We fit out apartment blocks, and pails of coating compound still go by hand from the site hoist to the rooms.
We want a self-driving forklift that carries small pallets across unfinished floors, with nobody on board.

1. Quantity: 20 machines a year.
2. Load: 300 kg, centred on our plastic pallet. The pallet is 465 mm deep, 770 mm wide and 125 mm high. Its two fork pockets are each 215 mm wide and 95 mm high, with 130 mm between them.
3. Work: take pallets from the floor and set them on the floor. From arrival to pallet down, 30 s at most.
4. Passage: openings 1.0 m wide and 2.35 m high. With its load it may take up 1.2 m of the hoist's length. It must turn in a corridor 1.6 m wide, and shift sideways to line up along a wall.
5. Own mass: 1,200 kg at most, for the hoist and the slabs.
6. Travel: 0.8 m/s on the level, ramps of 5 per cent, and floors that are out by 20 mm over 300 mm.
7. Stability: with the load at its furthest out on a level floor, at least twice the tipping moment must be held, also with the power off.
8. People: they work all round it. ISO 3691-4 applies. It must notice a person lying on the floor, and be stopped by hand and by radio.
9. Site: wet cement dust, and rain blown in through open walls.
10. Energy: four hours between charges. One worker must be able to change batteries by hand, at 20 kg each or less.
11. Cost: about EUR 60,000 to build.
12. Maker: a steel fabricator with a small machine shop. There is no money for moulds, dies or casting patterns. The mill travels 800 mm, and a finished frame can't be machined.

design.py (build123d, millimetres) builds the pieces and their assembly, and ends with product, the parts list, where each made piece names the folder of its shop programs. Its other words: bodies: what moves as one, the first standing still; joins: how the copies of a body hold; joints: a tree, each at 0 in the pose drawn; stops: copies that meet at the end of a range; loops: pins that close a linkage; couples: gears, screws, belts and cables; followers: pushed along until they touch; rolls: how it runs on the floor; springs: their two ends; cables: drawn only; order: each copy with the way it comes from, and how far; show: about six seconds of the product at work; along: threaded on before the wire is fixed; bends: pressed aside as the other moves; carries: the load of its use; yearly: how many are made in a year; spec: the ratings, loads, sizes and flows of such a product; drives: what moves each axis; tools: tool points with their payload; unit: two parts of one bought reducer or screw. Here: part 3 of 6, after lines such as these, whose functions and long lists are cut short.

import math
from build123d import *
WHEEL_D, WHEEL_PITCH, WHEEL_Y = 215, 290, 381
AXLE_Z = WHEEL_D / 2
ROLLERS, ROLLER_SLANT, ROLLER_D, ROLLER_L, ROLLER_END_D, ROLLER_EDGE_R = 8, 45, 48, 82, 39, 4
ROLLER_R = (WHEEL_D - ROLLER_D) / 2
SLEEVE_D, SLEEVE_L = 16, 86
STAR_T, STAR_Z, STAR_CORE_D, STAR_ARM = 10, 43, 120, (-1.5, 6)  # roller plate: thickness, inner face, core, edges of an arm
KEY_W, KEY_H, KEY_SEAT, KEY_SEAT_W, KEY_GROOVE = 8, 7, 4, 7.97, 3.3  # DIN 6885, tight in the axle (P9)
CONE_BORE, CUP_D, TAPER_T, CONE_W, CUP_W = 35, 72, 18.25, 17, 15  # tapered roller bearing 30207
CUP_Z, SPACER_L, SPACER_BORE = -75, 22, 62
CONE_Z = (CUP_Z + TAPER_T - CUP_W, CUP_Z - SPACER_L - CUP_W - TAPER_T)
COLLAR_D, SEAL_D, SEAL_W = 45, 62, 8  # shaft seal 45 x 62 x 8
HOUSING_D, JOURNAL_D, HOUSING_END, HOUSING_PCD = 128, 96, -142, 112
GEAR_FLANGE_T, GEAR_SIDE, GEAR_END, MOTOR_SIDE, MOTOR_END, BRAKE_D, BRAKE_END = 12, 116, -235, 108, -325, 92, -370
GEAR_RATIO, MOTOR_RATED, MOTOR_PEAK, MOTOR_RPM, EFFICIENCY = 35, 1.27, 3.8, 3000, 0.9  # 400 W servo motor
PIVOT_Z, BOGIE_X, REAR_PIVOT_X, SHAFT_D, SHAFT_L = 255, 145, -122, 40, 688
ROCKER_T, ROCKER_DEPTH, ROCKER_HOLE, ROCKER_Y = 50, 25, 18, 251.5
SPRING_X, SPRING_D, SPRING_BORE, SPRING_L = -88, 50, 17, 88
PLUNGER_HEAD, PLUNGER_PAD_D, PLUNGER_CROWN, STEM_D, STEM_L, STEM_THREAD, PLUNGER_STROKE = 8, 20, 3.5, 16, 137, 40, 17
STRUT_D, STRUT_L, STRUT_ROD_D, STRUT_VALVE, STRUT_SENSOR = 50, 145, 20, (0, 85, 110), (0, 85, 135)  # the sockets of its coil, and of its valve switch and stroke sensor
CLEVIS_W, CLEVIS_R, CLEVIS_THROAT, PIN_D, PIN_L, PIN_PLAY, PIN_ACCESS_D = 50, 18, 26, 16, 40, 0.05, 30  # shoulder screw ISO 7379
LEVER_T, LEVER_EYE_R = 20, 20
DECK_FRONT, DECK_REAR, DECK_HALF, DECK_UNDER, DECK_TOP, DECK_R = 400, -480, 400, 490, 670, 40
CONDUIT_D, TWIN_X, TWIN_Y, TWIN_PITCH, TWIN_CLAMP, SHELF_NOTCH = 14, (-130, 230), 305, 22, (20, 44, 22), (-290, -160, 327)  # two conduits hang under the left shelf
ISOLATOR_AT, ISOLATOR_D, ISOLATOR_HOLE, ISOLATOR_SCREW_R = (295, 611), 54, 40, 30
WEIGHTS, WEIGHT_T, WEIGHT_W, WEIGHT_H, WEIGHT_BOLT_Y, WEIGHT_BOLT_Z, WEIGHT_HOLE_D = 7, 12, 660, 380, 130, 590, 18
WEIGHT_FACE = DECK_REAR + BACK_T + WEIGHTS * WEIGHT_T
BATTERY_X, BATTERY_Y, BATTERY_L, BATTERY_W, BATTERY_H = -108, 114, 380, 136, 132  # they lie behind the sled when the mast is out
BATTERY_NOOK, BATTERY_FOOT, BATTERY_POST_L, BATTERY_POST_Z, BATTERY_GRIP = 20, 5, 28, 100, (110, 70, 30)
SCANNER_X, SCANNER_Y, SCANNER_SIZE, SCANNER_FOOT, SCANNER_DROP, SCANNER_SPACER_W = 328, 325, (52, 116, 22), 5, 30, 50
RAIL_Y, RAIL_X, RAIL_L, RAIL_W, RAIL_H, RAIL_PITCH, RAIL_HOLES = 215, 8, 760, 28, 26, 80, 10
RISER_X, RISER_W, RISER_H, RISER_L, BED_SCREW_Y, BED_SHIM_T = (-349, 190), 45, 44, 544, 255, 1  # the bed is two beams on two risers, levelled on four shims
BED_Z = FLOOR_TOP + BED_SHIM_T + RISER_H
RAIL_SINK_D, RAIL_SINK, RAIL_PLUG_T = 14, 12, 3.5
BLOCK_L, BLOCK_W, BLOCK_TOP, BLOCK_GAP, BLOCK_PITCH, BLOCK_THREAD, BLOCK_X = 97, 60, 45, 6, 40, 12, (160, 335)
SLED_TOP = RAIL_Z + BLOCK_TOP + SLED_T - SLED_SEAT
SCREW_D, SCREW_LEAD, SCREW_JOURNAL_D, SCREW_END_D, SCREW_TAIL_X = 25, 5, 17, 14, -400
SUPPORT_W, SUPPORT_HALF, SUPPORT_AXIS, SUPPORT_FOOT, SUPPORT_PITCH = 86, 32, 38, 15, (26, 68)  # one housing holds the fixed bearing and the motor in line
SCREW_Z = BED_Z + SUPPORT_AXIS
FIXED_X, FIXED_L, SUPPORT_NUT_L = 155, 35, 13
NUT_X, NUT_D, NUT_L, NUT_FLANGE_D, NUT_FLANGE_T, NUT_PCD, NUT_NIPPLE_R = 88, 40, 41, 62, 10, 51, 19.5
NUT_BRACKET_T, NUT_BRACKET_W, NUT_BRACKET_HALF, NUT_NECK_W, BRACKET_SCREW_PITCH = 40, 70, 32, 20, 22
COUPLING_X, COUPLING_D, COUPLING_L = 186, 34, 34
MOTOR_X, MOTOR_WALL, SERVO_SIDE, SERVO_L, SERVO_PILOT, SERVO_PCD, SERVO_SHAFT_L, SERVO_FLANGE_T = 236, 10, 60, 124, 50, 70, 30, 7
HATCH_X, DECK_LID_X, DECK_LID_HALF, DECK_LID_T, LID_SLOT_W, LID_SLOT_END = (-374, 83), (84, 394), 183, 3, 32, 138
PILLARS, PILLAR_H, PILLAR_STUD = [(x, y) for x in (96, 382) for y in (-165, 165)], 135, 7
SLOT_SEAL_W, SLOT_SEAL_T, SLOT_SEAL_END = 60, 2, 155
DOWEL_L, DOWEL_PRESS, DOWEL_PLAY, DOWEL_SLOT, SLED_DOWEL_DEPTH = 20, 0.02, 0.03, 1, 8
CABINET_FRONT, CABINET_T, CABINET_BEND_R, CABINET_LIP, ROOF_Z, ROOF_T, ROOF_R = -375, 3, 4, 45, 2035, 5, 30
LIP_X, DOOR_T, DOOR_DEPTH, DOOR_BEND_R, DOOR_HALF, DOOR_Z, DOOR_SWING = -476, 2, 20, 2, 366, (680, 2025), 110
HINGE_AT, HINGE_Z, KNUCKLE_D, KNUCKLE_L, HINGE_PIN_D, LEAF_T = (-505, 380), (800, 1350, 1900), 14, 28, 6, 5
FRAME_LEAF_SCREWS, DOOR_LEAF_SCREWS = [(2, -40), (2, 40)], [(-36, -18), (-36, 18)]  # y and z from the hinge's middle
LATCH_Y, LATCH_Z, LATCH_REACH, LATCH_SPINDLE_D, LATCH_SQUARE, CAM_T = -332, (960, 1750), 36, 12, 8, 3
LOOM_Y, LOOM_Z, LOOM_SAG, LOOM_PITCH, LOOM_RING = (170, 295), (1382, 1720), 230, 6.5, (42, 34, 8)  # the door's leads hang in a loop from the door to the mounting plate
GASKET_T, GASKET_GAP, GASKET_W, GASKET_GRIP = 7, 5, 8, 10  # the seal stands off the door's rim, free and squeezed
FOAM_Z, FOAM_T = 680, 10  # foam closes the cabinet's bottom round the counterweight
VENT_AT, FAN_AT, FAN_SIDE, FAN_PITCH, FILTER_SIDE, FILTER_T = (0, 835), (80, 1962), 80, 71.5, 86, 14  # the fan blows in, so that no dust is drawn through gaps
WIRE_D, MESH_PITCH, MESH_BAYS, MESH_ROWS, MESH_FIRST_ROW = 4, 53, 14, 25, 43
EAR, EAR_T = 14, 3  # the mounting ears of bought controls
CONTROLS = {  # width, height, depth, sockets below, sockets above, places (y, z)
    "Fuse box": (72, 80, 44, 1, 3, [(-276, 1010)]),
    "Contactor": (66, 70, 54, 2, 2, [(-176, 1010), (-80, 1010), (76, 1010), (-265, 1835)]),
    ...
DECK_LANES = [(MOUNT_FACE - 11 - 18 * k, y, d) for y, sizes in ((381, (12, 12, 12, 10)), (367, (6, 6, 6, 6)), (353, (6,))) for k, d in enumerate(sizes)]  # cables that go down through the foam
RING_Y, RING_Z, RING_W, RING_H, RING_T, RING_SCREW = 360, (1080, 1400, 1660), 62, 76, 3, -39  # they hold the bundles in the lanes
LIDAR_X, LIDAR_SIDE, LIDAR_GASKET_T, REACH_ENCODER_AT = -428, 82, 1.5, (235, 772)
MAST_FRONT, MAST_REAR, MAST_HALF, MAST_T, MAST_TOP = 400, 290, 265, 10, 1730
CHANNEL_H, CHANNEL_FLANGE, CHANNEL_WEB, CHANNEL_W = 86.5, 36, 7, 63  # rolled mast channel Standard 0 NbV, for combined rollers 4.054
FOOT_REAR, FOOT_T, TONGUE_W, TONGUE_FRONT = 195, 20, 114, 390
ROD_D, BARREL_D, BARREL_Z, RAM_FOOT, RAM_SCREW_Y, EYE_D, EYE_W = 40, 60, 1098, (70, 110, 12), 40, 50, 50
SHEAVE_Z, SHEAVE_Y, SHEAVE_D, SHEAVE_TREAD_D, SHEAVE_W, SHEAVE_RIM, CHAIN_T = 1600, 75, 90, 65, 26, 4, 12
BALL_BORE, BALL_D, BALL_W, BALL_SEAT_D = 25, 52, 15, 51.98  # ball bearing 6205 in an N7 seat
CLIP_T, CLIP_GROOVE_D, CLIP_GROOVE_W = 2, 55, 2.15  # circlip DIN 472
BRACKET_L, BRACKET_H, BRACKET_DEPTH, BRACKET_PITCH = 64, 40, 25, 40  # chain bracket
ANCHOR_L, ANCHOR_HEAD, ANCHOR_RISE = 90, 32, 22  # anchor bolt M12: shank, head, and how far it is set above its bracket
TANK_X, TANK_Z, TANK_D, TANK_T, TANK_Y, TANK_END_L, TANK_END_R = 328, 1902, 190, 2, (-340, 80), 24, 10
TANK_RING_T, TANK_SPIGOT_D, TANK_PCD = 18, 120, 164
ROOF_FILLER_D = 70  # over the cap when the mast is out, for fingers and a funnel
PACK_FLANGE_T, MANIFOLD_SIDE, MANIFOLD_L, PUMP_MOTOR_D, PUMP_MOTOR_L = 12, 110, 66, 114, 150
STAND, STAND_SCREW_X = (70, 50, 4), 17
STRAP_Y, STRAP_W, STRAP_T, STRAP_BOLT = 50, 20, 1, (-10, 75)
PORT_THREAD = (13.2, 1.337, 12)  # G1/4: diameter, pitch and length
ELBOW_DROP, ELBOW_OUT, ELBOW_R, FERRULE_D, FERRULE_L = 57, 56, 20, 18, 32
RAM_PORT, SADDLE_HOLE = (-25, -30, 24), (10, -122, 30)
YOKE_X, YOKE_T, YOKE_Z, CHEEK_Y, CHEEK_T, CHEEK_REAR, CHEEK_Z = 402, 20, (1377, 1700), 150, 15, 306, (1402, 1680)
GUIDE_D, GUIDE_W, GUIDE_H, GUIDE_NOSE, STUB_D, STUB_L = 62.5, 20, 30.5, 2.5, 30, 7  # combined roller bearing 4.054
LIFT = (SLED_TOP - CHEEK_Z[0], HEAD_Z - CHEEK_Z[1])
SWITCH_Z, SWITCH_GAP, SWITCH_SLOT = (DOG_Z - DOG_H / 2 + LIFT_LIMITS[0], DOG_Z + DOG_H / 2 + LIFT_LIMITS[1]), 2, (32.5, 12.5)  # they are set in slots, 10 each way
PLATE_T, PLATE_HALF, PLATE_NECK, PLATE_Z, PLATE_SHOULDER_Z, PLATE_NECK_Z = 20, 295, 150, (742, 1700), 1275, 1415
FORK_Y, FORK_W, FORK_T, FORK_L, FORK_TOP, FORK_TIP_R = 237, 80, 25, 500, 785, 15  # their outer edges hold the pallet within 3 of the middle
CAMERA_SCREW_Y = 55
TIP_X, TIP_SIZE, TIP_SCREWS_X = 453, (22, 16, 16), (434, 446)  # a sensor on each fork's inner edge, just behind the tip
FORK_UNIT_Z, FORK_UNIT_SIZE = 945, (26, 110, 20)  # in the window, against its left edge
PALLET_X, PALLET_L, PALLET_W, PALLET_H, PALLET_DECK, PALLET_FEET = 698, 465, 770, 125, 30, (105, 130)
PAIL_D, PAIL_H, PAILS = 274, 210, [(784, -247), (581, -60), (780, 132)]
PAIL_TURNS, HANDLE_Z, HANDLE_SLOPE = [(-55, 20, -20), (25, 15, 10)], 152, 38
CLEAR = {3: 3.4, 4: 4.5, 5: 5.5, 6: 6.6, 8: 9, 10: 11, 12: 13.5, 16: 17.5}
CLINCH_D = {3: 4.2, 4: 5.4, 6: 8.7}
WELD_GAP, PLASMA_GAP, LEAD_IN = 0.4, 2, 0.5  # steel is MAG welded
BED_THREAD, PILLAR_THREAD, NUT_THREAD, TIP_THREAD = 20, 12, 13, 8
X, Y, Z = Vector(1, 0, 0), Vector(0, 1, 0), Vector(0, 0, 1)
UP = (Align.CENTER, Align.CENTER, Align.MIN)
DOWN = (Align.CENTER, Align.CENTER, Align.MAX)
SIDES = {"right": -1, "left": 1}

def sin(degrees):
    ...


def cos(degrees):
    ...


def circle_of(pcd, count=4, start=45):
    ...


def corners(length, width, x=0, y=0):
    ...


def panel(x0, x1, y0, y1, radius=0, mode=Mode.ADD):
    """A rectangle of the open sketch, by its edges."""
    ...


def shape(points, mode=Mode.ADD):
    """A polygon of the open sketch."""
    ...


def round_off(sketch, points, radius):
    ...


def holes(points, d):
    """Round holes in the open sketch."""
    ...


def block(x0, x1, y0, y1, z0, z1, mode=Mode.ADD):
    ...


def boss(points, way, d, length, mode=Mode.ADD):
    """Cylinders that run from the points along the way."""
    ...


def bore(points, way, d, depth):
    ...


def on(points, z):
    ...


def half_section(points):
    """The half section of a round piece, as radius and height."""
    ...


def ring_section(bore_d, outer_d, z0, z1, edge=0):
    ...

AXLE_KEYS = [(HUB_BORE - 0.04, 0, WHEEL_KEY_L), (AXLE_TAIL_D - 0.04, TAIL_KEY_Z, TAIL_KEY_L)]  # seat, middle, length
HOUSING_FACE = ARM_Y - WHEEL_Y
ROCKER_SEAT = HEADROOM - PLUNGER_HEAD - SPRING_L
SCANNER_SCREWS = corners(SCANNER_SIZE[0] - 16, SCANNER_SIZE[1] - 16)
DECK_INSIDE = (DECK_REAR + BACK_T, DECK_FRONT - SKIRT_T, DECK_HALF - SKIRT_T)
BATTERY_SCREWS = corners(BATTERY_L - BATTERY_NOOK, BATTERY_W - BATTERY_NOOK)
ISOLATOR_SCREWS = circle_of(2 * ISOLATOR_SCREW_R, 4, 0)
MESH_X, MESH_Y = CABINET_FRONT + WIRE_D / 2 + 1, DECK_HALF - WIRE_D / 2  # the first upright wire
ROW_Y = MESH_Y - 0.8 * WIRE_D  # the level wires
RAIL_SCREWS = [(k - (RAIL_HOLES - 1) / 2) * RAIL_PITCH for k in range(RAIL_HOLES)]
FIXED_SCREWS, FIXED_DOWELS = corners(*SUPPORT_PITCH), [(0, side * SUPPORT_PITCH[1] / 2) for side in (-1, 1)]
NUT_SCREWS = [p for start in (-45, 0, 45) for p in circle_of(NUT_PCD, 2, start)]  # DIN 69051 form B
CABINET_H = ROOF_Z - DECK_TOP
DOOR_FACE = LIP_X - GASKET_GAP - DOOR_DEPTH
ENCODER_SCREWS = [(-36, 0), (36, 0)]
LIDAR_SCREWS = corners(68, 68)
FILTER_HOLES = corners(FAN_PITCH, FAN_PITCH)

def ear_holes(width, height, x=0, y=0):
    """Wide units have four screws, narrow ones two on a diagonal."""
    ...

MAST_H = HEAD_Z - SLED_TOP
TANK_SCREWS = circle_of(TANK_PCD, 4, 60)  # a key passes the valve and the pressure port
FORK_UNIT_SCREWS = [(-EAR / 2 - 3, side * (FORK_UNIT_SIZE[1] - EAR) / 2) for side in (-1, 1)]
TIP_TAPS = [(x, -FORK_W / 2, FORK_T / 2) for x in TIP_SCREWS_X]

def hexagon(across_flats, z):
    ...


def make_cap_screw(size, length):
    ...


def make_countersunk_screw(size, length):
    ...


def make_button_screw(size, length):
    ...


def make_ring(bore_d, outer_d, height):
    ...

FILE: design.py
def clevis(length):
    """The fork at a strut's end; its pin goes in from +y."""
    with BuildPart() as fork:
        with BuildSketch(Plane.XZ):
            Circle(CLEVIS_R)
            panel(-CLEVIS_R, CLEVIS_R, 0, length)
        extrude(amount=CLEVIS_W / 2, both=True)
        block(-CLEVIS_R, CLEVIS_R, -(LEVER_T + 1) / 2, (LEVER_T + 1) / 2, -CLEVIS_R, CLEVIS_THROAT, Mode.SUBTRACT)
        bore([(0, CLEVIS_W / 2, 0)], -Y, PIN_D, PIN_L)
        bore([(0, CLEVIS_W / 2, 0)], -Y, 12, CLEVIS_W)
    return fork.part


def make_strut_barrel():
    """Oil passes from one side of the piston to the other through an orifice and a seat valve, which is shut without current. A switch reads the valve's poppet, and a sensor the stroke."""
    with BuildPart() as barrel:
        add(clevis(CLEVIS_THROAT + 4))
        boss([(0, 0, CLEVIS_THROAT + 2)], Z, STRUT_D, STRUT_L - CLEVIS_THROAT - 2)
        for tip, d in ((STRUT_VALVE, 30), (STRUT_SENSOR, 16)):
            boss([tip], -Y, d, tip[1] - STRUT_ROD_D / 2)
        bore([(0, 0, STRUT_L)], -Z, STRUT_ROD_D + 0.06, 100)
    return barrel.part


def make_strut_rod():
    with BuildPart() as rod:
        add(clevis(CLEVIS_THROAT + 10))
        boss([(0, 0, CLEVIS_THROAT + 2)], Z, STRUT_ROD_D, 112)
    return rod.part


def make_strut_pin():
    r = (PIN_D - PIN_PLAY) / 2
    with BuildPart() as pin:
        revolve(half_section([(0, -PIN_L - 18), (5, -PIN_L - 18), (6, -PIN_L - 17), (6, -PIN_L), (r, -PIN_L), (r, 0), (12, 0), (12, 10), (11, 11), (0, 11)]), Axis.Z)
        extrude(hexagon(8, 11), -6, mode=Mode.SUBTRACT)
    return pin.part


def make_dowel(d):
    with BuildPart() as dowel:
        Cylinder(d / 2, DOWEL_L, align=UP)
        chamfer(dowel.edges().filter_by(GeomType.CIRCLE), d / 10)
    return dowel.part


def make_eye_bolt(size, shank, collar_d, ring_r, wire_d, out):
    """The collar bears on z = 0; the ring's middle stands out from there."""
    with BuildPart() as bolt:
        revolve(half_section([(0, -shank), (size / 2, -shank), (size / 2, 0), (collar_d / 2, 0), (collar_d / 2, size / 3), (size / 2, out - ring_r + 0.7 * wire_d), (0, out - ring_r + 0.7 * wire_d)]), Axis.Z)
        with Locations(Plane.XZ.shift_origin((0, 0, out))):
            Torus(ring_r - wire_d / 2, wire_d / 2)
    return bolt.part


def make_grease_nipple():
    with BuildPart() as nipple:
        revolve(half_section([(0, -5.5), (3, -5.5), (3, 3), (2, 4), (2, 6), (3.25, 7.5), (3.25, 8.5), (2, 10), (0, 10)]), Axis.Z)
        extrude(hexagon(7, 0), 3)
    return nipple.part


def make_clinch_nut(size, body_d, height):
    r, shank = size / 2, CLINCH_D[size] / 2
    with BuildPart() as nut:
        revolve(half_section([(r, -0.9), (shank, -0.9), (shank, 0), (body_d / 2, 0), (body_d / 2, height), (r, height)]), Axis.Z)
    return nut.part


def make_rail():
    with BuildPart() as rail:
        with BuildSketch(Plane.YZ):
            panel(-RAIL_W / 2, RAIL_W / 2, 0, RAIL_H)
            with Locations(*[(side * RAIL_W / 2, 15) for side in (-1, 1)]):
                Rectangle(5, 5, rotation=45, mode=Mode.SUBTRACT)
        extrude(amount=RAIL_L / 2, both=True)
        with Locations(*[(x, 0, RAIL_H) for x in RAIL_SCREWS]):
            CounterBoreHole(CLEAR[8] / 2, RAIL_SINK_D / 2, RAIL_SINK)
    return rail.part


def make_rail_block():
    with BuildPart() as runner:
        with BuildSketch(Plane.YZ):
            panel(-BLOCK_W / 2, BLOCK_W / 2, BLOCK_GAP, BLOCK_TOP, 2)
            panel(-RAIL_W / 2 - 0.03, RAIL_W / 2 + 0.03, 0, RAIL_H + 0.03, mode=Mode.SUBTRACT)
            with Locations(*[(side * (RAIL_W / 2 + 0.04), 15) for side in (-1, 1)]):
                Rectangle(5, 5, rotation=45)
        extrude(amount=BLOCK_L / 2, both=True)
        bore(on(corners(BLOCK_PITCH, BLOCK_PITCH), BLOCK_TOP), -Z, 8, BLOCK_THREAD)
    return runner.part


def make_ball_screw():
    """z is the robot's x. The tail is free: it would whirl at 2400 rpm, and turns at 1200."""
    r, journal, end = SCREW_D / 2, SCREW_JOURNAL_D / 2, SCREW_END_D / 2
    tail, front, step, tip = SCREW_TAIL_X, FIXED_X - FIXED_L / 2, COUPLING_X, COUPLING_X + COUPLING_L / 2 - 1
    with BuildPart() as screw:
        revolve(half_section([(0, tail), (r - 2, tail), (r, tail + 2), (r, front), (journal, front), (journal, step), (end, step), (end, tip), (0, tip)]), Axis.Z)
    return screw.part


NUT_NIPPLE = (0, NUT_NIPPLE_R, -NUT_FLANGE_T)


def make_ball_nut():
    with BuildPart() as nut:
        boss([(0, 0, 0)], Z, NUT_D, NUT_L)
        boss([(0, 0, 0)], -Z, NUT_FLANGE_D, NUT_FLANGE_T)
        bore([(0, 0, NUT_L)], -Z, SCREW_D + 0.06, NUT_L + NUT_FLANGE_T)
        block(-NUT_FLANGE_D, NUT_FLANGE_D, -24, 24, -NUT_FLANGE_T, NUT_L, Mode.INTERSECT)
        bore(on(NUT_SCREWS, 0), -Z, CLEAR[6], NUT_FLANGE_T)
        bore([NUT_NIPPLE], Z, 6, 8)
    return nut.part


MOTOR_TAPS = [(MOTOR_X, y, SCREW_Z + z) for y, z in circle_of(SERVO_PCD)]


def make_support():
    """The bearing seat and the motor's pilot are bored in line; the coupling is reached from above. One dowel stands in a hole, the other in a slot."""
    rear, front, top, wall = FIXED_X - FIXED_L / 2, MOTOR_X - MOTOR_WALL, SCREW_Z + SUPPORT_HALF, SERVO_PILOT / 2 + 2
    hole, slot = ((RISER_X[1] + x, y, BED_Z) for x, y in FIXED_DOWELS)
    with BuildPart() as support:
        block(rear, MOTOR_X, -SUPPORT_W / 2, SUPPORT_W / 2, BED_Z, BED_Z + SUPPORT_FOOT)
        block(rear, MOTOR_X, -wall, wall, BED_Z, top)
        block(front, MOTOR_X, -SUPPORT_HALF, SUPPORT_HALF, BED_Z, top)
        block(rear + FIXED_L, front, 6 - wall, wall - 6, SCREW_Z - COUPLING_D / 2 - 3, top, Mode.SUBTRACT)
        bore([(rear, 0, SCREW_Z)], X, 26.06, FIXED_L)
        bore([(MOTOR_X, 0, SCREW_Z)], -X, SERVO_PILOT + 0.04, MOTOR_WALL)
        bore(MOTOR_TAPS, -X, 5, MOTOR_WALL + 3)
        bore([(RISER_X[1] + x, y, BED_Z) for x, y in FIXED_SCREWS], Z, CLEAR[8], SUPPORT_FOOT)
        bore([hole], Z, 6 + DOWEL_PLAY, SUPPORT_FOOT)
        with BuildSketch(Plane(slot, x_dir=Y, z_dir=Z)):
            SlotCenterToCenter(DOWEL_SLOT, 6 + DOWEL_PLAY)
        extrude(amount=SUPPORT_FOOT, mode=Mode.SUBTRACT)
    return support.part


def make_pillar(foot=0):
    """Its stud passes the foot that it clamps, and screws into the deck's floor."""
    with BuildPart() as pillar:
        extrude(hexagon(10, foot), PILLAR_H - foot)
        boss([(0, 0, foot)], -Z, 6, foot + PILLAR_STUD)
        bore([(0, 0, PILLAR_H)], -Z, 6, PILLAR_THREAD)
    return pillar.part


def make_slot_seal():
    """A slit strip closes the lid's slot; its lips are drawn parted, as the nut bracket's neck stands between them."""
    with BuildPart() as seal:
        with BuildSketch():
            panel(DECK_LID_X[0], SLOT_SEAL_END, -SLOT_SEAL_W / 2, SLOT_SEAL_W / 2)
            panel(DECK_LID_X[0], LID_SLOT_END, -NUT_NECK_W / 2, NUT_NECK_W / 2, mode=Mode.SUBTRACT)
        extrude(amount=SLOT_SEAL_T)
    return seal.part


def make_cover_lip():
    """The lips of both battery covers meet over the ball screw; they are drawn parted next to the nut bracket's neck."""
    rear, front = HATCH_X
    with BuildPart() as lip:
        with BuildSketch():
            shape([(rear, 0.1), (NUT_X - 30, 0.1), (front, NUT_NECK_W / 2), (front, SLOT_SEAL_W / 2), (rear, SLOT_SEAL_W / 2)])
        extrude(amount=SLOT_SEAL_T)
    return lip.part


def make_coupling():
    return make_ring(SCREW_END_D, COUPLING_D, COUPLING_L)


SERVO_PLUG = (-SERVO_SIDE / 2 - 12, 0, -SERVO_L + 14)


def make_reach_motor():
    with BuildPart() as motor:
        with BuildSketch():
            RectangleRounded(SERVO_SIDE, SERVO_SIDE, 1)
            holes(circle_of(SERVO_PCD), CLEAR[5])
        extrude(amount=-SERVO_FLANGE_T)
        with BuildSketch(Plane.XY.offset(-SERVO_FLANGE_T)):
            Rectangle(SERVO_SIDE, SERVO_SIDE)
            with PolarLocations(SERVO_PCD / 2 + 5, 4, 45):
                SlotCenterToCenter(10, 10, mode=Mode.SUBTRACT)
        extrude(amount=SERVO_FLANGE_T - SERVO_L)
        boss([(0, 0, 0)], Z, SERVO_PILOT, 3)
        boss([SERVO_PLUG], X, 20, 14)
        bore([(0, 0, 3)], -Z, SCREW_END_D + 0.06, 43)
    return motor.part


BATTERY_POSTS = {name: (-BATTERY_L / 2, y, BATTERY_POST_Z) for name, y in (("plus", -30), ("bus", 0), ("minus", 30))}


def make_battery():
    """A foot in each corner, a sunk handle, and three keyed, touch-proof angle plugs."""
    length, width, depth = BATTERY_GRIP
    with BuildPart() as battery:
        with BuildSketch():
            Rectangle(BATTERY_L, BATTERY_W)
            with Locations(*BATTERY_SCREWS):
                Rectangle(BATTERY_NOOK, BATTERY_NOOK, mode=Mode.SUBTRACT)
        extrude(amount=BATTERY_H)
        Box(BATTERY_L, BATTERY_W, BATTERY_FOOT, align=UP)
        block(-length / 2, length / 2, -width / 2, width / 2, BATTERY_H - depth, BATTERY_H, Mode.SUBTRACT)
        block(-length / 2, length / 2, -10, 10, BATTERY_H - 6, BATTERY_H)
        boss(list(BATTERY_POSTS.values()), -X, 18, BATTERY_POST_L)
        bore(on(BATTERY_SCREWS, 0), Z, CLEAR[6], BATTERY_FOOT)
    return battery.part


ISOLATOR_POSTS = [(-9, 0, -58), (9, 0, -58)]


def make_isolator():
    with BuildPart() as switch:
        with BuildSketch():
            Circle(ISOLATOR_D / 2)
            for angle in (0, 90):
                SlotCenterToCenter(2 * ISOLATOR_SCREW_R, 10, rotation=angle)
            holes(ISOLATOR_SCREWS, CLEAR[4])
        extrude(amount=4)
        boss([(0, 0, 4)], Z, 44, 10)
        fillet(switch.edges().sort_by(Axis.Z)[-1], 4)
        with BuildSketch(Plane.XY.offset(14)):
            Circle(11)
            SlotOverall(34, 9, rotation=-40)
        extrude(amount=9)
        boss([(0, 0, 0)], -Z, ISOLATOR_HOLE, 46)
        boss(ISOLATOR_POSTS, Z, 10, 12)
    return switch.part


SCANNER_PLUG = (0, SCANNER_SIZE[1] / 2 - 2, 13)


def make_scanner():
    """Its face, at +z, sees the whole half space before it."""
    width, length, height = SCANNER_SIZE
    with BuildPart() as scanner:
        with BuildSketch():
            RectangleRounded(width, length, 6)
            holes(SCANNER_SCREWS, CLEAR[5])
        extrude(amount=SCANNER_FOOT)
        with BuildSketch():
            RectangleRounded(width, length - 32, 6)
        extrude(amount=height)
        fillet(scanner.edges().group_by(Axis.Z)[-1], 3)
        boss([SCANNER_PLUG], -Y, 14, 18)
    return scanner.part


def make_lidar_gasket():
    with BuildPart() as gasket:
        with BuildSketch():
            RectangleRounded(LIDAR_SIDE, LIDAR_SIDE, 7)
            holes(LIDAR_SCREWS, CLEAR[5])
            holes([(0, 0)], 50)
        extrude(amount=LIDAR_GASKET_T)
    return gasket.part


def make_lidar():
    with BuildPart() as lidar:
        boss([(0, 0, 0)], Z, 66, 60)
        fillet(lidar.edges().sort_by(Axis.Z)[-1], 22)
        with BuildSketch():
            RectangleRounded(LIDAR_SIDE, LIDAR_SIDE, 7)
            holes(LIDAR_SCREWS, CLEAR[5])
        extrude(amount=5)
        boss([(0, 0, 0)], -Z, 14, 16)
    return lidar.part


def make_camera():
    with BuildPart() as camera:
        with BuildSketch():
            RectangleRounded(PLATE_T, 2 * CAMERA_SCREW_Y + EAR, 3)
            holes([(0, side * CAMERA_SCREW_Y) for side in (-1, 1)], CLEAR[5])
        extrude(amount=EAR_T)
        with BuildSketch(Plane((0, 0, 15), x_dir=Y, z_dir=X)):
            SlotOverall(90, 26)
        extrude(amount=PLATE_T / 2, both=True)
        bore([(PLATE_T / 2, y, 15) for y in (-28, 0, 28)], -X, 12, 1.5)
    return camera.part


def make_tip_sensor():
    """In the fork's frame; it looks along +x."""
    (length, width, height), edge = TIP_SIZE, -FORK_W / 2
    low, high = (FORK_T - height) / 2, (FORK_T + height) / 2
    with BuildPart() as sensor:
        block(TIP_X, TIP_X + length, edge - width, edge, low, high)
        block(TIP_SCREWS_X[0] - 6, TIP_X, edge - EAR_T, edge, low, high)
        bore([(TIP_X + length, edge - width / 2, FORK_T / 2)], -X, 12, 1)
        bore(TIP_TAPS, -Y, CLEAR[4], EAR_T)
    return sensor.part


FORK_UNIT_PORTS = [(FORK_UNIT_SIZE[0] + 8, 24 * k - 36, -FORK_UNIT_SIZE[2] / 2) for k in range(4)]
FORK_UNIT_PLUG = (FORK_UNIT_SIZE[0] / 2, FORK_UNIT_SIZE[1] / 2 + 12, -FORK_UNIT_SIZE[2] / 2)


def make_fork_sensor_unit():
    """Its ear lies on z = 0, behind the carriage plate."""
    width, length, depth = FORK_UNIT_SIZE
    with BuildPart() as unit:
        block(-EAR - 3, width, -length / 2, length / 2, 0, EAR_T)
        block(PLASMA_GAP / 2, width, -length / 2, length / 2, -depth, 0)
        boss(FORK_UNIT_PORTS, -X, 10, 8)
        boss([FORK_UNIT_PLUG], -Y, 14, 12)
        bore(on(FORK_UNIT_SCREWS, 0), Z, CLEAR[5], EAR_T)
    return unit.part


ENCODER_PLUG = (0, -38, 30)


def make_wire_encoder():
    with BuildPart() as encoder:
        with BuildSketch():
            RectangleRounded(86, 50, 6)
            holes(ENCODER_SCREWS, CLEAR[3])
        extrude(amount=EAR_T)
        with BuildSketch():
            RectangleRounded(58, 50, 10)
        extrude(amount=56)
        boss([ENCODER_PLUG], Y, 14, 14)
        bore([(0, 0, 0)], Z, 3, 56)
    return encoder.part


def sockets(count, width, y, depth):
    return [((k - (count - 1) / 2) * width / count, y, depth - 14) for k in range(count)]


def control_sockets(name):
    width, height, depth, below, above, _ = CONTROLS[name]
    return sockets(below, width, -height / 2 - 10, depth), sockets(above, width, height / 2 + 10, depth)


def make_control(name):
    """A cased unit with mounting ears, keyed sockets, and cooling ribs if it is large."""
    width, height, depth, *_ = CONTROLS[name]
    below, above = control_sockets(name)
    with BuildPart() as unit:
        with BuildSketch():
            RectangleRounded(width + 2 * EAR, height, 3)
            holes(ear_holes(width, height), CLEAR[5])
        extrude(amount=EAR_T)
        with BuildSketch():
            RectangleRounded(width, height, 3)
        extrude(amount=depth)
        if height > 100:
            with Locations((0, 0, depth)), GridLocations(14, 0, int(width / 14) - 1, 1):
                Box(8, height - 30, 4, align=DOWN, mode=Mode.SUBTRACT)
        for points, way in ((below, Y), (above, -Y)):
            if points:
                boss(points, way, 14, 12)
    return unit.part

FITTINGS = {  # outline in front of the panel, as radius and height; length behind it
    "Stop button": ([(15, 0), (15, 10), (10, 12), (10, 20), (20, 21), (20, 28), (14, 33), (0, 34)], 42),
    "Reset button": ([(15, 0), (15, 9), (11, 10), (11, 12), (0, 12)], 42),
    "Brake release": ([(15, 0), (15, 9), (12, 10), (12, 16), (4, 16), (4, 15), (0, 15)], 42),
    "Beacon": ([(26, 0), (26, 12), (23, 14), (21, 42), (14, 50), (0, 52)], 22),
    "Horn": ([(20, 0), (20, 14), (17, 17), (6, 17), (6, 13), (0, 13)], 30),
    "Antenna": ([(22, 0), (22, 6), (18, 22), (12, 27), (0, 28)], 18),
    "Charging socket": ([(20, 0), (20, 5), (16, 5), (16, 8), (19, 8), (19, 22), (17, 24), (0, 24)], 24),
}
GLAND_THREAD, GLAND_BORE = 10, 16.2


def make_fitting(name):
    outline, behind = FITTINGS[name]
    with BuildPart() as fitting:
        revolve(half_section([(0, -behind), (9.5, -behind), (9.5, -12), (11, -12), (11, 0), *outline]), Axis.Z)
    return fitting.part


def make_gland():
    with BuildPart() as gland:
        extrude(hexagon(30, 0), 6)
        revolve(half_section([(0, -GLAND_THREAD), (11, -GLAND_THREAD), (11, 6), (14, 6), (14, 24), (11, 30), (0, 30)]), Axis.Z)
        bore([(0, 0, 30)], -Z, GLAND_BORE, 30 + GLAND_THREAD)
    return gland.part


def make_fan():
    with BuildPart() as fan:
        with BuildSketch():
            RectangleRounded(FAN_SIDE, FAN_SIDE, 4)
            holes([(0, 0)], FAN_SIDE - 4)
            Circle(17)
            with PolarLocations(27, 7):
                Rectangle(23, 6)
            holes(corners(FAN_PITCH, FAN_PITCH), 4)
        extrude(amount=25)
    return fan.part


def make_air_filter():
    """Louvres shed the rain; the mat lies behind them"""
    with BuildPart() as case:
        with BuildSketch():
            RectangleRounded(FILTER_SIDE, FILTER_SIDE, 5)
            holes(FILTER_HOLES, CLEAR[4])
        extrude(amount=FILTER_T)
        bore([(0, 0, 0)], Z, FAN_SIDE - 4, FILTER_T / 2)
        with Locations(*[Pos(0, 10 * k - 25, FILTER_T - 3) * Rot(45, 0, 0) for k in range(6)]):
            Box(FAN_SIDE - 24, 5, 18, mode=Mode.SUBTRACT)
    return case.part


def door_band(width, z):
    """A band along the middle of the door's rim."""
    with BuildSketch(Plane.XY.offset(z)) as band:
        for out, mode in (((width - DOOR_T) / 2, Mode.ADD), ((-width - DOOR_T) / 2, Mode.SUBTRACT)):
            panel(-DOOR_HALF - out, DOOR_HALF + out, DOOR_Z[0] - out, DOOR_Z[1] + out, mode=mode)
    return band.sketch


def make_cover_gasket():
    rim = DOOR_T - DOOR_DEPTH
    with BuildPart() as gasket:
        extrude(door_band(GASKET_W, rim - GASKET_T), GASKET_T + GASKET_GRIP)
        extrude(door_band(DOOR_T, rim), GASKET_GRIP, mode=Mode.SUBTRACT)
    return gasket.part


FRAME_SEAT, DOOR_SEAT = LIP_X - HINGE_AT[0], DOOR_FACE - HINGE_AT[0]  # the faces that a hinge's leaves lie on, from its pin


def make_hinge_frame_leaf():
    """Two lugs carry the pin, and the bar that stops the open door."""
    r, back = KNUCKLE_D / 2, DOOR_SEAT - LEAF_T
    with BuildSketch() as bar:
        panel(back - LEAF_T, back, -2 * r + 1, -r - 0.5)
    with BuildSketch() as horn:
        panel(back - LEAF_T, back, -2 * r + 1, 0)
    with BuildPart() as leaf:
        with BuildSketch(*[Plane.XY.offset(z) for z in (-KNUCKLE_L, KNUCKLE_L / 2)]):
            Circle(r)
            panel(0, FRAME_SEAT, 1 - r, r - 1)
            add(horn.sketch, rotation=-DOOR_SWING)
        extrude(amount=KNUCKLE_L / 2)
        with BuildSketch():
            add(bar.sketch, rotation=-DOOR_SWING)
        extrude(amount=KNUCKLE_L, both=True)
        boss([(0, 0, -KNUCKLE_L)], Z, HINGE_PIN_D, 2 * KNUCKLE_L)
        block(FRAME_SEAT - LEAF_T, FRAME_SEAT, -8, 12, -50, 50)
        bore([(FRAME_SEAT, y, z) for y, z in FRAME_LEAF_SCREWS], -X, CLEAR[6], LEAF_T)
    return leaf.part


def make_hinge_door_leaf():
    half, back = KNUCKLE_L / 2 - 0.1, DOOR_SEAT - LEAF_T
    with BuildPart() as leaf:
        boss([(0, 0, -half)], Z, KNUCKLE_D, 2 * half)
        block(back, DOOR_SEAT, -20, 0, -half, half)
        block(back, DOOR_SEAT, -48, -20, -KNUCKLE_L, KNUCKLE_L)
        bore([(0, 0, -half)], Z, HINGE_PIN_D + 0.06, 2 * half)
        bore([(DOOR_SEAT, y, z) for y, z in DOOR_LEAF_SCREWS], -X, CLEAR[6], LEAF_T)
    return leaf.part


LATCH_GRIP = LIP_X + CABINET_T - DOOR_FACE


def make_latch_body():
    hole = LATCH_SPINDLE_D / 2 + 0.03
    with BuildPart() as case:
        revolve(half_section([(hole, 0.1 - LATCH_GRIP), (9.5, 0.1 - LATCH_GRIP), (9.5, -12), (11, -12), (11, 0), (14, 0), (14, 4), (hole, 4)]), Axis.Z)
    return case.part


def make_latch_knob():
    with BuildPart() as knob:
        revolve(half_section([(0, -LATCH_GRIP), (LATCH_SPINDLE_D / 2, -LATCH_GRIP), (LATCH_SPINDLE_D / 2, 4), (13, 4), (13, 8), (0, 8)]), Axis.Z)
        with BuildSketch(Plane.XY.offset(8)):
            SlotOverall(56, 10, rotation=90)
        extrude(amount=14)
        with Locations((0, 0, -LATCH_GRIP)):
            Box(LATCH_SQUARE, LATCH_SQUARE, CAM_T, align=DOWN)
    return knob.part


def make_latch_cam():
    """Its bevelled flanks ride up behind the cabinet's lip, and draw the door onto its seal."""
    with BuildPart() as cam:
        with BuildSketch(Plane.YZ.offset(-10)):
            shape([(-11, -CAM_T), (11, -CAM_T), (11, -2), (5, 0), (-5, 0), (-11, -2)])
        extrude(amount=LATCH_REACH + 10)
        Box(LATCH_SQUARE, LATCH_SQUARE, CAM_T, align=DOWN, mode=Mode.SUBTRACT)
    return cam.part


def make_loom_ring():
    """The bundle runs along y."""
    width, height, foot = LOOM_RING
    with BuildPart() as ring:
        with BuildSketch(Plane.XZ):
            panel(-width / 2, width / 2, 0, height, 4)
            panel(RING_T - width / 2, width / 2 - RING_T, foot, height - RING_T, 2, Mode.SUBTRACT)
        extrude(amount=7, both=True)
        bore([(0, 0, 0)], Z, 5, foot)
    return ring.part


def make_cable_foam():
    """It fills the gap beside the counterweight, and is slit to each hole."""
    with BuildPart() as foam:
        with BuildSketch() as outline:
            panel(DECK_INSIDE[0], CABINET_FRONT - CABINET_T, WEIGHT_W / 2, DECK_HALF - CABINET_T)
            round_off(outline, [(CABINET_FRONT, DECK_HALF)], CABINET_BEND_R)
            for x, y, d in DECK_LANES:
                holes([(x, y)], d)
        extrude(amount=FOAM_T)
    return foam.part


def make_foam_strip():
    with BuildPart() as strip:
        block(WEIGHT_FACE, CABINET_FRONT - CABINET_T, -WEIGHT_W / 2, WEIGHT_W / 2, 0, FOAM_T)
    return strip.part


def make_mast_channel():
    """Its back lies on y = 0."""
    with BuildPart() as channel:
        with BuildSketch() as section:
            panel(-CHANNEL_H / 2, CHANNEL_H / 2, 0, CHANNEL_FLANGE)
            panel(-CHANNEL_W / 2, CHANNEL_W / 2, CHANNEL_WEB, CHANNEL_FLANGE, mode=Mode.SUBTRACT)
            round_off(section, [(side * CHANNEL_W / 2, y) for side in (-1, 1) for y in (CHANNEL_WEB, CHANNEL_FLANGE)], 3)
        extrude(amount=MAST_H)
    return channel.part


def make_mesh():
    """Upright wires on y = 0, with the level ones welded on behind them."""
    with BuildPart() as mesh:
        boss([(k * MESH_PITCH, 0, 1) for k in range(MESH_BAYS + 1)], Z, WIRE_D, CABINET_H - 1.5)
        boss([(-WIRE_D / 2, MESH_Y - ROW_Y, MESH_FIRST_ROW + k * MESH_PITCH) for k in range(MESH_ROWS)], X, WIRE_D, MESH_BAYS * MESH_PITCH + WIRE_D)
    return mesh.part


RAM_Z = SLED_TOP + FOOT_T


def make_ram_rod():
    """The hollow rod stands on its foot, which holds the port and the burst valve."""
    with BuildPart() as rod:
        with BuildSketch():
            RectangleRounded(*RAM_FOOT[:2], 10)
            holes([(0, side * RAM_SCREW_Y) for side in (-1, 1)], CLEAR[10])
        extrude(amount=RAM_FOOT[2])
        boss([(0, 0, 0)], Z, 54, 36)
        block(-RAM_FOOT[0] / 2, RAM_PORT[0] + 12, RAM_PORT[1], 0, 0, 36)
        bore([RAM_PORT], Y, PORT_THREAD[0], PORT_THREAD[2] + 3)
        boss([(0, 0, 0)], Z, ROD_D, SHEAVE_Z + LIFT[0] / 2 - 48 - RAM_Z)
    return rod.part


def make_ram_barrel():
    """The origin is the middle of the eye."""
    mouth = BARREL_Z - SHEAVE_Z
    with BuildPart() as barrel:
        revolve(half_section([(ROD_D / 2 + 0.03, mouth), (BARREL_D / 2 + 2, mouth), (BARREL_D / 2 + 2, mouth + 30), (BARREL_D / 2, mouth + 32), (BARREL_D / 2, -34), (BARREL_D / 2 - 4, -30),
                              (0, -30), (0, -45), (ROD_D / 2 + 0.03, -45)]), Axis.Z)
        boss([(0, -EYE_W / 2, 0)], Y, EYE_D, EYE_W)
        block(-15, 15, -20, 20, -32, -15)
        bore([(0, -EYE_W / 2, 0)], Y, BALL_BORE + 0.06, EYE_W)
    return barrel.part


GUIDE_START, GUIDE_END = GUIDE_H - GUIDE_NOSE - GUIDE_W, GUIDE_H - GUIDE_NOSE + 0.1


def make_guide_stub():
    """z runs outward from the shoulder of its pin."""
    with BuildPart() as stub:
        revolve(half_section([(0, -STUB_L), (STUB_D / 2 - 1, -STUB_L), (STUB_D / 2, 1 - STUB_L), (STUB_D / 2, 0), (21, 0), (21, GUIDE_START - 0.1), (18, GUIDE_START - 0.1), (18, GUIDE_END), (0, GUIDE_END)]), Axis.Z)
    return stub.part


def make_guide_cap():
    """The nose is the side roller."""
    with BuildPart() as cap:
        revolve(half_section([(0, GUIDE_END), (20, GUIDE_END), (20, GUIDE_END + 1), (9, GUIDE_END + 1), (7, GUIDE_H), (0, GUIDE_H)]), Axis.Z)
    return cap.part


def make_guide_roller():
    with BuildPart() as roller:
        revolve(ring_section(36.06, GUIDE_D, GUIDE_START, GUIDE_START + GUIDE_W, 2), Axis.Z)
    return roller.part


def make_anchor_bolt():
    """The chain's end is pinned between the fingers of its head."""
    with BuildPart() as bolt:
        with BuildSketch(Plane.XZ) as head:
            panel(-8, 8, 0, ANCHOR_HEAD)
            round_off(head, [(-8, ANCHOR_HEAD), (8, ANCHOR_HEAD)], 6)
        extrude(amount=10, both=True)
        for side in (-1, 1):
            block(-8, 8, side * 3.5 - 1.7, side * 3.5 + 1.7, ANCHOR_HEAD - 16, ANCHOR_HEAD, Mode.SUBTRACT)
        boss([(0, -11, ANCHOR_HEAD - 8)], Y, 5, 22)
        boss([(0, 0, 0)], -Z, 12, ANCHOR_L)
    return bolt.part


def make_block_clamp(d, offset, height):
    """The screw stands at the origin, and the cable or hose runs along y."""
    with BuildPart() as clamp:
        block(offset - d / 2 - 4, 7, -10, 10, 0, height)
        bore([(offset, -10, BRACKET_DEPTH / 2)], Y, d, 20)
        bore([(0, 0, 0)], Z, CLEAR[5], height)
    return clamp.part


def make_twin_clamp():
    length, width, height = TWIN_CLAMP
    with BuildPart() as clamp:
        Box(length, width, height, align=UP)
        bore([(-length / 2, side * TWIN_PITCH / 2, height / 2) for side in (-1, 1)], X, CONDUIT_D, length)
        bore([(0, 0, 0)], Z, 6, height)
    return clamp.part


def make_cable_ring():
    """The bundle runs along y."""
    with BuildPart() as ring:
        with BuildSketch(Plane.XZ):
            panel(-RING_W / 2, RING_W / 2, 0, RING_H, 6)
            panel(RING_SCREW - 7, 0, 0, RING_T)
            panel(RING_T - RING_W / 2, RING_W / 2 - RING_T, RING_T, RING_H - RING_T, 3, Mode.SUBTRACT)
        extrude(amount=7, both=True)
        bore([(RING_SCREW, 0, 0)], Z, CLEAR[5], RING_T)
    return ring.part


SWITCH_NOSE, SWITCH_L = CHEEK_REAR - MAST_REAR - SWITCH_GAP, 38


def make_proximity_switch():
    with BuildPart() as switch:
        revolve(half_section([(0, -SWITCH_NOSE), (6, -SWITCH_NOSE), (6, 28), (4.5, 28), (4.5, SWITCH_L), (0, SWITCH_L)]), Axis.Z)
        extrude(hexagon(17, 0), 6)
    return switch.part


PACK_BACK = -PACK_FLANGE_T - MANIFOLD_L
PACK_POSTS = {"plus": (-72, 14, PACK_BACK - 85), "minus": (-72, -14, PACK_BACK - 122), "valve": (-105, 16, PACK_BACK + 33), "pressure": (-85, -28, PACK_BACK + 33)}
PACK_PORT = (50, -65, PACK_BACK + 33)
PACK_TAPS = [(side * STAND_SCREW_X, -MANIFOLD_SIDE / 2, PACK_BACK + MANIFOLD_L / 2) for side in (-1, 1)]


def make_power_pack():
    """In the tank's frame: gear pump and suction strainer in front of the flange; the valve block behind it."""
    with BuildPart() as pack:
        boss([(0, 0, 0)], -Z, 180, PACK_FLANGE_T)
        revolve(half_section([(0, 0), (TANK_SPIGOT_D / 2, 0), (TANK_SPIGOT_D / 2, 5), (57.7, 5), (57.7, 9.2), (TANK_SPIGOT_D / 2, 9.2), (TANK_SPIGOT_D / 2, 12), (TANK_SPIGOT_D / 2 - 1, 14), (0, 14)]), Axis.Z)
        block(-32, 32, -36, 36, 14, 100)
        boss([(0, -34, 100)], Z, 44, 60)
        with BuildSketch(Plane.XY.offset(PACK_BACK)):
            RectangleRounded(MANIFOLD_SIDE, MANIFOLD_SIDE, 8)
        extrude(amount=MANIFOLD_L)
        for name, d, length in (("valve", 36, 52), ("pressure", 20, 32)):
            boss([PACK_POSTS[name]], X, d, length)
        boss([PACK_PORT], Y, 22, 30)
        bore([PACK_PORT], Y, PORT_THREAD[0], PORT_THREAD[2] + 3)
        bore(on(TANK_SCREWS, 0), -Z, CLEAR[6], PACK_FLANGE_T)
        bore(PACK_TAPS, Y, 10, 24)
    return pack.part


def make_pump_motor():
    with BuildPart() as motor:
        boss([(0, 0, PACK_BACK)], -Z, PUMP_MOTOR_D, PUMP_MOTOR_L)
        fillet(motor.edges().sort_by(Axis.Z)[0], 12)
        boss([PACK_POSTS["plus"], PACK_POSTS["minus"]], X, 14, 22)
    return motor.part


def make_hose_fitting():
    """Adapter, swivel nut, swept elbow and ferrule; the hose leaves toward +x."""
    (d, _, length), knee = PORT_THREAD, ELBOW_DROP - ELBOW_R
    with BuildPart() as fitting:
        revolve(half_section([(0, -length), (d / 2, -length), (d / 2, 22), (5, 22), (5, knee), (0, knee)]), Axis.Z)
        for z, height in ((0, 8), (10, 12)):
            extrude(hexagon(19, z), height)
        with BuildSketch(Plane.XY.offset(knee)):
            Circle(5)
        revolve(axis=Axis((ELBOW_R, 0, knee), Y), revolution_arc=90)
        boss([(ELBOW_R, 0, ELBOW_DROP)], X, 10, ELBOW_OUT - ELBOW_R)
        boss([(ELBOW_OUT, 0, ELBOW_DROP)], -X, FERRULE_D, FERRULE_L)
    return fitting.part


def make_tank_strap():
    r, (head, tip) = TANK_D / 2 + STRAP_T, STRAP_BOLT
    with BuildPart() as strap:
        with BuildSketch():
            Circle(r)
            for x in (0, 30):
                panel(x - 5, x + 5, 0, r + 22, 4)
            holes([(0, 0)], TANK_D)
        extrude(amount=STRAP_W / 2, both=True)
        boss([(head, r + 15, 0)], X, 6, tip - head)
        boss([(tip - 10, r + 15, 0)], X, 11, 6)
    return strap.part


def make_circlip():
    with BuildPart() as clip:
        with BuildSketch():
            Circle(CLIP_GROOVE_D / 2)
            holes([(0.8, 0)], CLIP_GROOVE_D - 8)
            panel(0, CLIP_GROOVE_D, -6, 6, mode=Mode.SUBTRACT)
        extrude(amount=CLIP_T)
    return clip.part


def make_grommet(hole, wall):
    r, lip = hole / 2, 3
    with BuildPart() as grommet:
        revolve(half_section([(r - 3, -lip), (r + lip, -lip), (r + lip, 0), (r, 0), (r, wall), (r + lip, wall), (r + lip, wall + lip), (r - 3, wall + lip)]), Axis.Z)
    return grommet.part


def make_o_ring():
    with BuildPart() as ring:
        Torus(59, 1.5)
    return ring.part


def make_breather():
    with BuildPart() as cap:
        revolve(half_section([(0, -8), (8, -8), (8, 0), (15, 0), (15, 4), (11, 5), (11, 7), (16, 8), (16, 17), (13, 20), (0, 20)]), Axis.Z)
    return cap.part


def make_level_glass():
    """Its dome shows the oil from the side and from below."""
    with BuildPart() as glass:
        boss([(0, 0, -8)], Z, 16, 22)
        fillet(glass.edges().sort_by(Axis.Z)[-1], 6)
        extrude(hexagon(22, 0), 5)
    return glass.part


def make_drain_plug():
    with BuildPart() as bung:
        revolve(half_section([(0, -8), (8, -8), (8, 0), (11, 0), (11, 4), (0, 4)]), Axis.Z)
        extrude(hexagon(8, 4), -7, mode=Mode.SUBTRACT)
    return bung.part


def make_roof_plug():
    r = ROOF_FILLER_D / 2
    with BuildPart() as bung:
        revolve(half_section([(0, -2), (r, -2), (r + 1.5, 0), (r, 0), (r, ROOF_T), (r + 5, ROOF_T), (r + 4, ROOF_T + 2), (0, ROOF_T + 2)]), Axis.Z)
    return bung.part


def make_pallet():
    """The underside of its deck lies on z = 0."""
    foot, (outer, middle) = PALLET_DECK - PALLET_H, PALLET_FEET
    feet = [(0, middle)] + [(side * (PALLET_W - outer) / 2, outer) for side in (-1, 1)]
    with BuildPart() as pallet:
        with BuildSketch():
            RectangleRounded(PALLET_L, PALLET_W, 25)
        extrude(amount=PALLET_DECK)
        with BuildSketch():
            for y, width in feet:
                panel(-PALLET_L / 2, PALLET_L / 2, y - width / 2, y + width / 2, 25)
        extrude(amount=foot)
        with BuildSketch(Plane.XZ):
            panel(95 - PALLET_L / 2, PALLET_L / 2 - 180, foot + 14, 0, 6)
        extrude(amount=PALLET_W, both=True, mode=Mode.SUBTRACT)
        for side in (-1, 1):
            bore([(x, side * PALLET_W / 2, PALLET_DECK / 2) for x in range(-110, 11, 30)], -side * Y, 10, 8)
            with Locations(*[(side * PALLET_L / 2, y + k * 15, (foot + PALLET_DECK) / 2) for y, _ in feet for k in (-1, 1)]):
                Box(16, 22, PALLET_H - 24, mode=Mode.SUBTRACT)
    return pallet.part


def make_pail():
    r = PAIL_D / 2
    with BuildPart() as pail:
        revolve(half_section([(0, 0), (r - 20, 0), (r - 9, 160), (r - 2, 162), (r - 2, 168), (r - 8, 170), (r - 7, 182), (r, 184), (r, 204), (r - 3, PAIL_H), (0, PAIL_H)]), Axis.Z)
    return pail.part


def make_pail_handle():
    """The bail hangs down against the pail's side."""
    r = PAIL_D / 2
    with BuildPart() as handle:
        revolve(half_section([(r - 20, 0), (r - 17, 0), (r - 6, 160), (r - 9, 160)]), Axis.Z)
        with Locations(Plane((0, 0, HANDLE_Z), x_dir=X, z_dir=(0, -sin(HANDLE_SLOPE), cos(HANDLE_SLOPE)))):
            Box(2 * PAIL_D, PAIL_D, 9, align=(Align.CENTER, Align.MAX, Align.CENTER), mode=Mode.INTERSECT)
    return handle.part


# ---------------------------------------------------------------- where each copy stands, and how it gets there

PLACES, BODIES, JOINS, JOINTS, ORDER, FASTENERS = {}, {"chassis": []}, [], [], [], {}
DRIVES, STOPS, BENDS, LOOPS, FOLLOWERS, SPRINGS, TYRES, AXLES, WHEEL_ARMS, MOTORS, STRUTS = [], [], [], [], [], [], [], {}, {}, {}, {}
SCREW_KINDS = {"Cap screw": ("ISO4762", make_cap_screw), "Countersunk screw": ("ISO10642", make_countersunk_screw), "Button screw": ("ISO7380", make_button_screw)}


def facing(point, way, x_dir=None):
    return Location(Plane(point, x_dir=x_dir, z_dir=way))


def lengthwise(y, x=0, z=0):
    """An upright plate that runs along the robot; its thickness goes toward -y."""
    return facing((x, y, z), -Y, X)


def crosswise(x, y=0, z=0):
    """An upright plate across the robot; its thickness goes toward +x."""
    return facing((x, y, z), X, Y)


def rearward(x, y=0, z=0):
    return facing((x, y, z), -X, -Y)


def at(place, point):
    return (place * Pos(point)).position


def way_of(place, way=Z):
    return at(place, way) - place.position


def rounded(vector):
    return [round(v, 4) + 0 for v in vector]


def put(piece, body, *places):
    """Sets copies of a piece on a body, and gives their names."""
    known = PLACES.setdefault(piece, [])
    names = [f"{piece}-{len(known) + k + 1}" for k in range(len(places))]
    known.extend(places)
    BODIES.setdefault(body, []).extend(names)
    return names


def step(names, way=None, travel=0):
    return {"put": names, "from": rounded(way), "travel": travel} if way else {"put": names}


def path(names, *moves):
    return {"put": names, "path": [rounded(move) for move in moves]}


def group(name, steps, way, travel):
    return [{"group": name, "steps": steps}, step([f"@{name}"], way, travel)]


def screws(size, length, body, place, points, kind="Cap screw", out=()):
    """The step that drives screws; their heads bear at the points of the place, on its +z side. out: the further way to the open."""
    name = f"{kind} M{size}x{length}"
    FASTENERS[name] = (kind, size, length)
    names = put(name, body, *[place * Pos(p) for p in points])
    return path(names, (length + 2) * way_of(place), *out) if out else step(names, way_of(place), length + 2)


def join(kind, names, *others):
    JOINS.extend([name, other, kind] for name in names for other in others)


def hinge(name, carrier, place, **more):
    JOINTS.append({"name": name, "type": "hinge", "on": carrier, "moves": name, "at": rounded(place.position), "axis": rounded(way_of(place)), **more})


def build_wheel(name, place, hand):
    """The welded hub with its rollers."""
    hub = put("Wheel hub", name, place)
    steps, rollers = [step(hub)], []
    for turn in (0, 180):
        seat = place * Rot(turn, 0, 0) * Pos(0, 0, STAR_Z)
        plate = put("Roller plate right" if hand > 0 else "Roller plate left", name, seat)
        join("weld", plate, *hub)
        steps.append(step(plate, way_of(seat), 30))
    for k in range(ROLLERS):
        spoke = place * Rot(0, 0, 360 * k / ROLLERS)
        pin, body, lug = spoke * Pos(ROLLER_R, 0, 0) * Rot(-hand * ROLLER_SLANT, 0, 0), f"{name} roller {k + 1}", SLEEVE_L / 2 + STAR_T
        roller = put("Roller", body, pin)
        rollers += roller
        hinge(body, name, pin)
        steps += [step(roller + put("Roller sleeve", name, pin), way_of(spoke, X), 50), screws(8, 120, name, pin, [(0, 0, lug)]),
                  step(put("Roller nut", name, pin * Rot(180, 0, 0) * Pos(0, 0, lug)), -way_of(pin), 20)]
    TYRES.append([name, *rollers])
    return steps


def build_key(piece, wheel, place, seat):
    d, z, _ = seat
    key = put(piece, wheel, place * facing((round(d) / 2 - KEY_SEAT, 0, z), X, Z))
    join("press", key, AXLES[wheel])
    return key


def build_wheel_drive(name, arm, place):
    """Axle, bearings, housing and gearmotor."""
    out, axle = way_of(place), put("Axle", name, place)
    shaft = [step(axle)]
    for k, seat in enumerate((place * Pos(0, 0, CONE_Z[0]), place * Pos(0, 0, CONE_Z[1]) * Rot(180, 0, 0))):
        if k:
            shaft.append(step(put("Cup spacer", arm, place * Pos(0, 0, CUP_Z - CUP_W - SPACER_L)), -out, 100))
        cone, cup = put("Bearing cone", name, seat), put("Bearing cup", arm, seat)
        join("press", cone, *axle)
        shaft.append(step(cone + cup, -out, 120))
    shaft.append(step(put("Axle nut", name, place * Pos(0, 0, CONE_Z[1] - 8)), -out, 60))
    AXLES[name] = axle[0]
    shaft.append(step(build_key("Tail key", name, place, AXLE_KEYS[1]), way_of(place, X), 15))
    housing, seal = put("Bearing housing", arm, place), put("Shaft seal", arm, place * Pos(0, 0, HOUSING_FACE - 1 - SEAL_W))
    join("press", seal, *housing)
    MOTORS[name] = place if place.position.X else place * Rot(0, 0, -90 * out.Y)  # a middle motor's socket points to the rear, clear of the cross tie
    motor = put("Gearmotor", arm, MOTORS[name]) + put("Gearmotor output", name, place)
    torque = GEAR_RATIO * EFFICIENCY
    DRIVES.append({"joint": name, "by": motor, "rated": round(MOTOR_RATED * torque), "peak": round(MOTOR_PEAK * torque), "speed": round(6 * MOTOR_RPM / GEAR_RATIO), "brake": True})
    JOINTS.append({"name": name, "type": "hinge", "on": arm, "moves": name, "at": rounded(place.position), "axis": [0, 1, 0]})
    flange = place * Pos(0, 0, HOUSING_END - GEAR_FLANGE_T) * Rot(180, 0, 0)
    return housing, [step(housing), step(seal, out, 20), *group(f"{name} axle", shaft, -out, 200), step(motor, -out, 60), screws(8, 25, arm, flange, circle_of(HOUSING_PCD))]


def outward(side, x, y, z):
    """A place on one side of the robot, with z outward and y up."""
    return Pos(x, side * y, z) * Rot(0, 0, 90 + 90 * side) * Rot(90, 0, 0)


WHEELS = {f"{end} {word} wheel": (outward(side, x, WHEEL_Y, AXLE_Z), side if x >= 0 else -side)
          for word, side in SIDES.items() for end, x in (("rear", -WHEEL_PITCH), ("middle", 0), ("front", WHEEL_PITCH))}


def build_spring(name, side, hub, plate):
    """A rear arm stands at ride height on its plunger, which gives way above 3.3 kN at the wheel; it drops freely, so nothing is under load when the cross shaft goes in."""
    seat, body = Pos(REAR_PIVOT_X + SPRING_X, side * ROCKER_Y, PIVOT_Z + ROCKER_SEAT), f"{name} plunger"
    rocker = put("Spring rocker", name, lengthwise(side * ROCKER_Y + ROCKER_T / 2, REAR_PIVOT_X, PIVOT_Z))
    spring, plunger = put("Arm spring", name, seat * Pos(0, 0, -0.3)), put("Spring plunger", body, seat * Pos(0, 0, SPRING_L + PLUNGER_HEAD))
    nut = put("Plunger nut", body, seat * Pos(0, 0, -ROCKER_DEPTH) * Rot(180, 0, 0))
    join("weld", rocker, *hub)
    JOINTS.append({"name": body, "type": "slide", "on": name, "moves": body, "at": rounded(seat.position), "axis": [0, 0, 1], "range": [-PLUNGER_STROKE, 0]})
    FOLLOWERS.append({"joint": body, "between": [*plunger, *plate], "toward": 1})
    STOPS.append({"joint": body, "at": 0, "between": [*nut, *rocker]})
    SPRINGS.append({"copy": spring[0], "from": [name, rounded(seat.position)], "to": [body, rounded(at(seat, (0, 0, SPRING_L)))]})
    return rocker, [*plunger, *plate], step(rocker, -Z, 90), [step(spring, Z, 100), step(plunger, Z, 150), step(nut, -Z, 30)], []
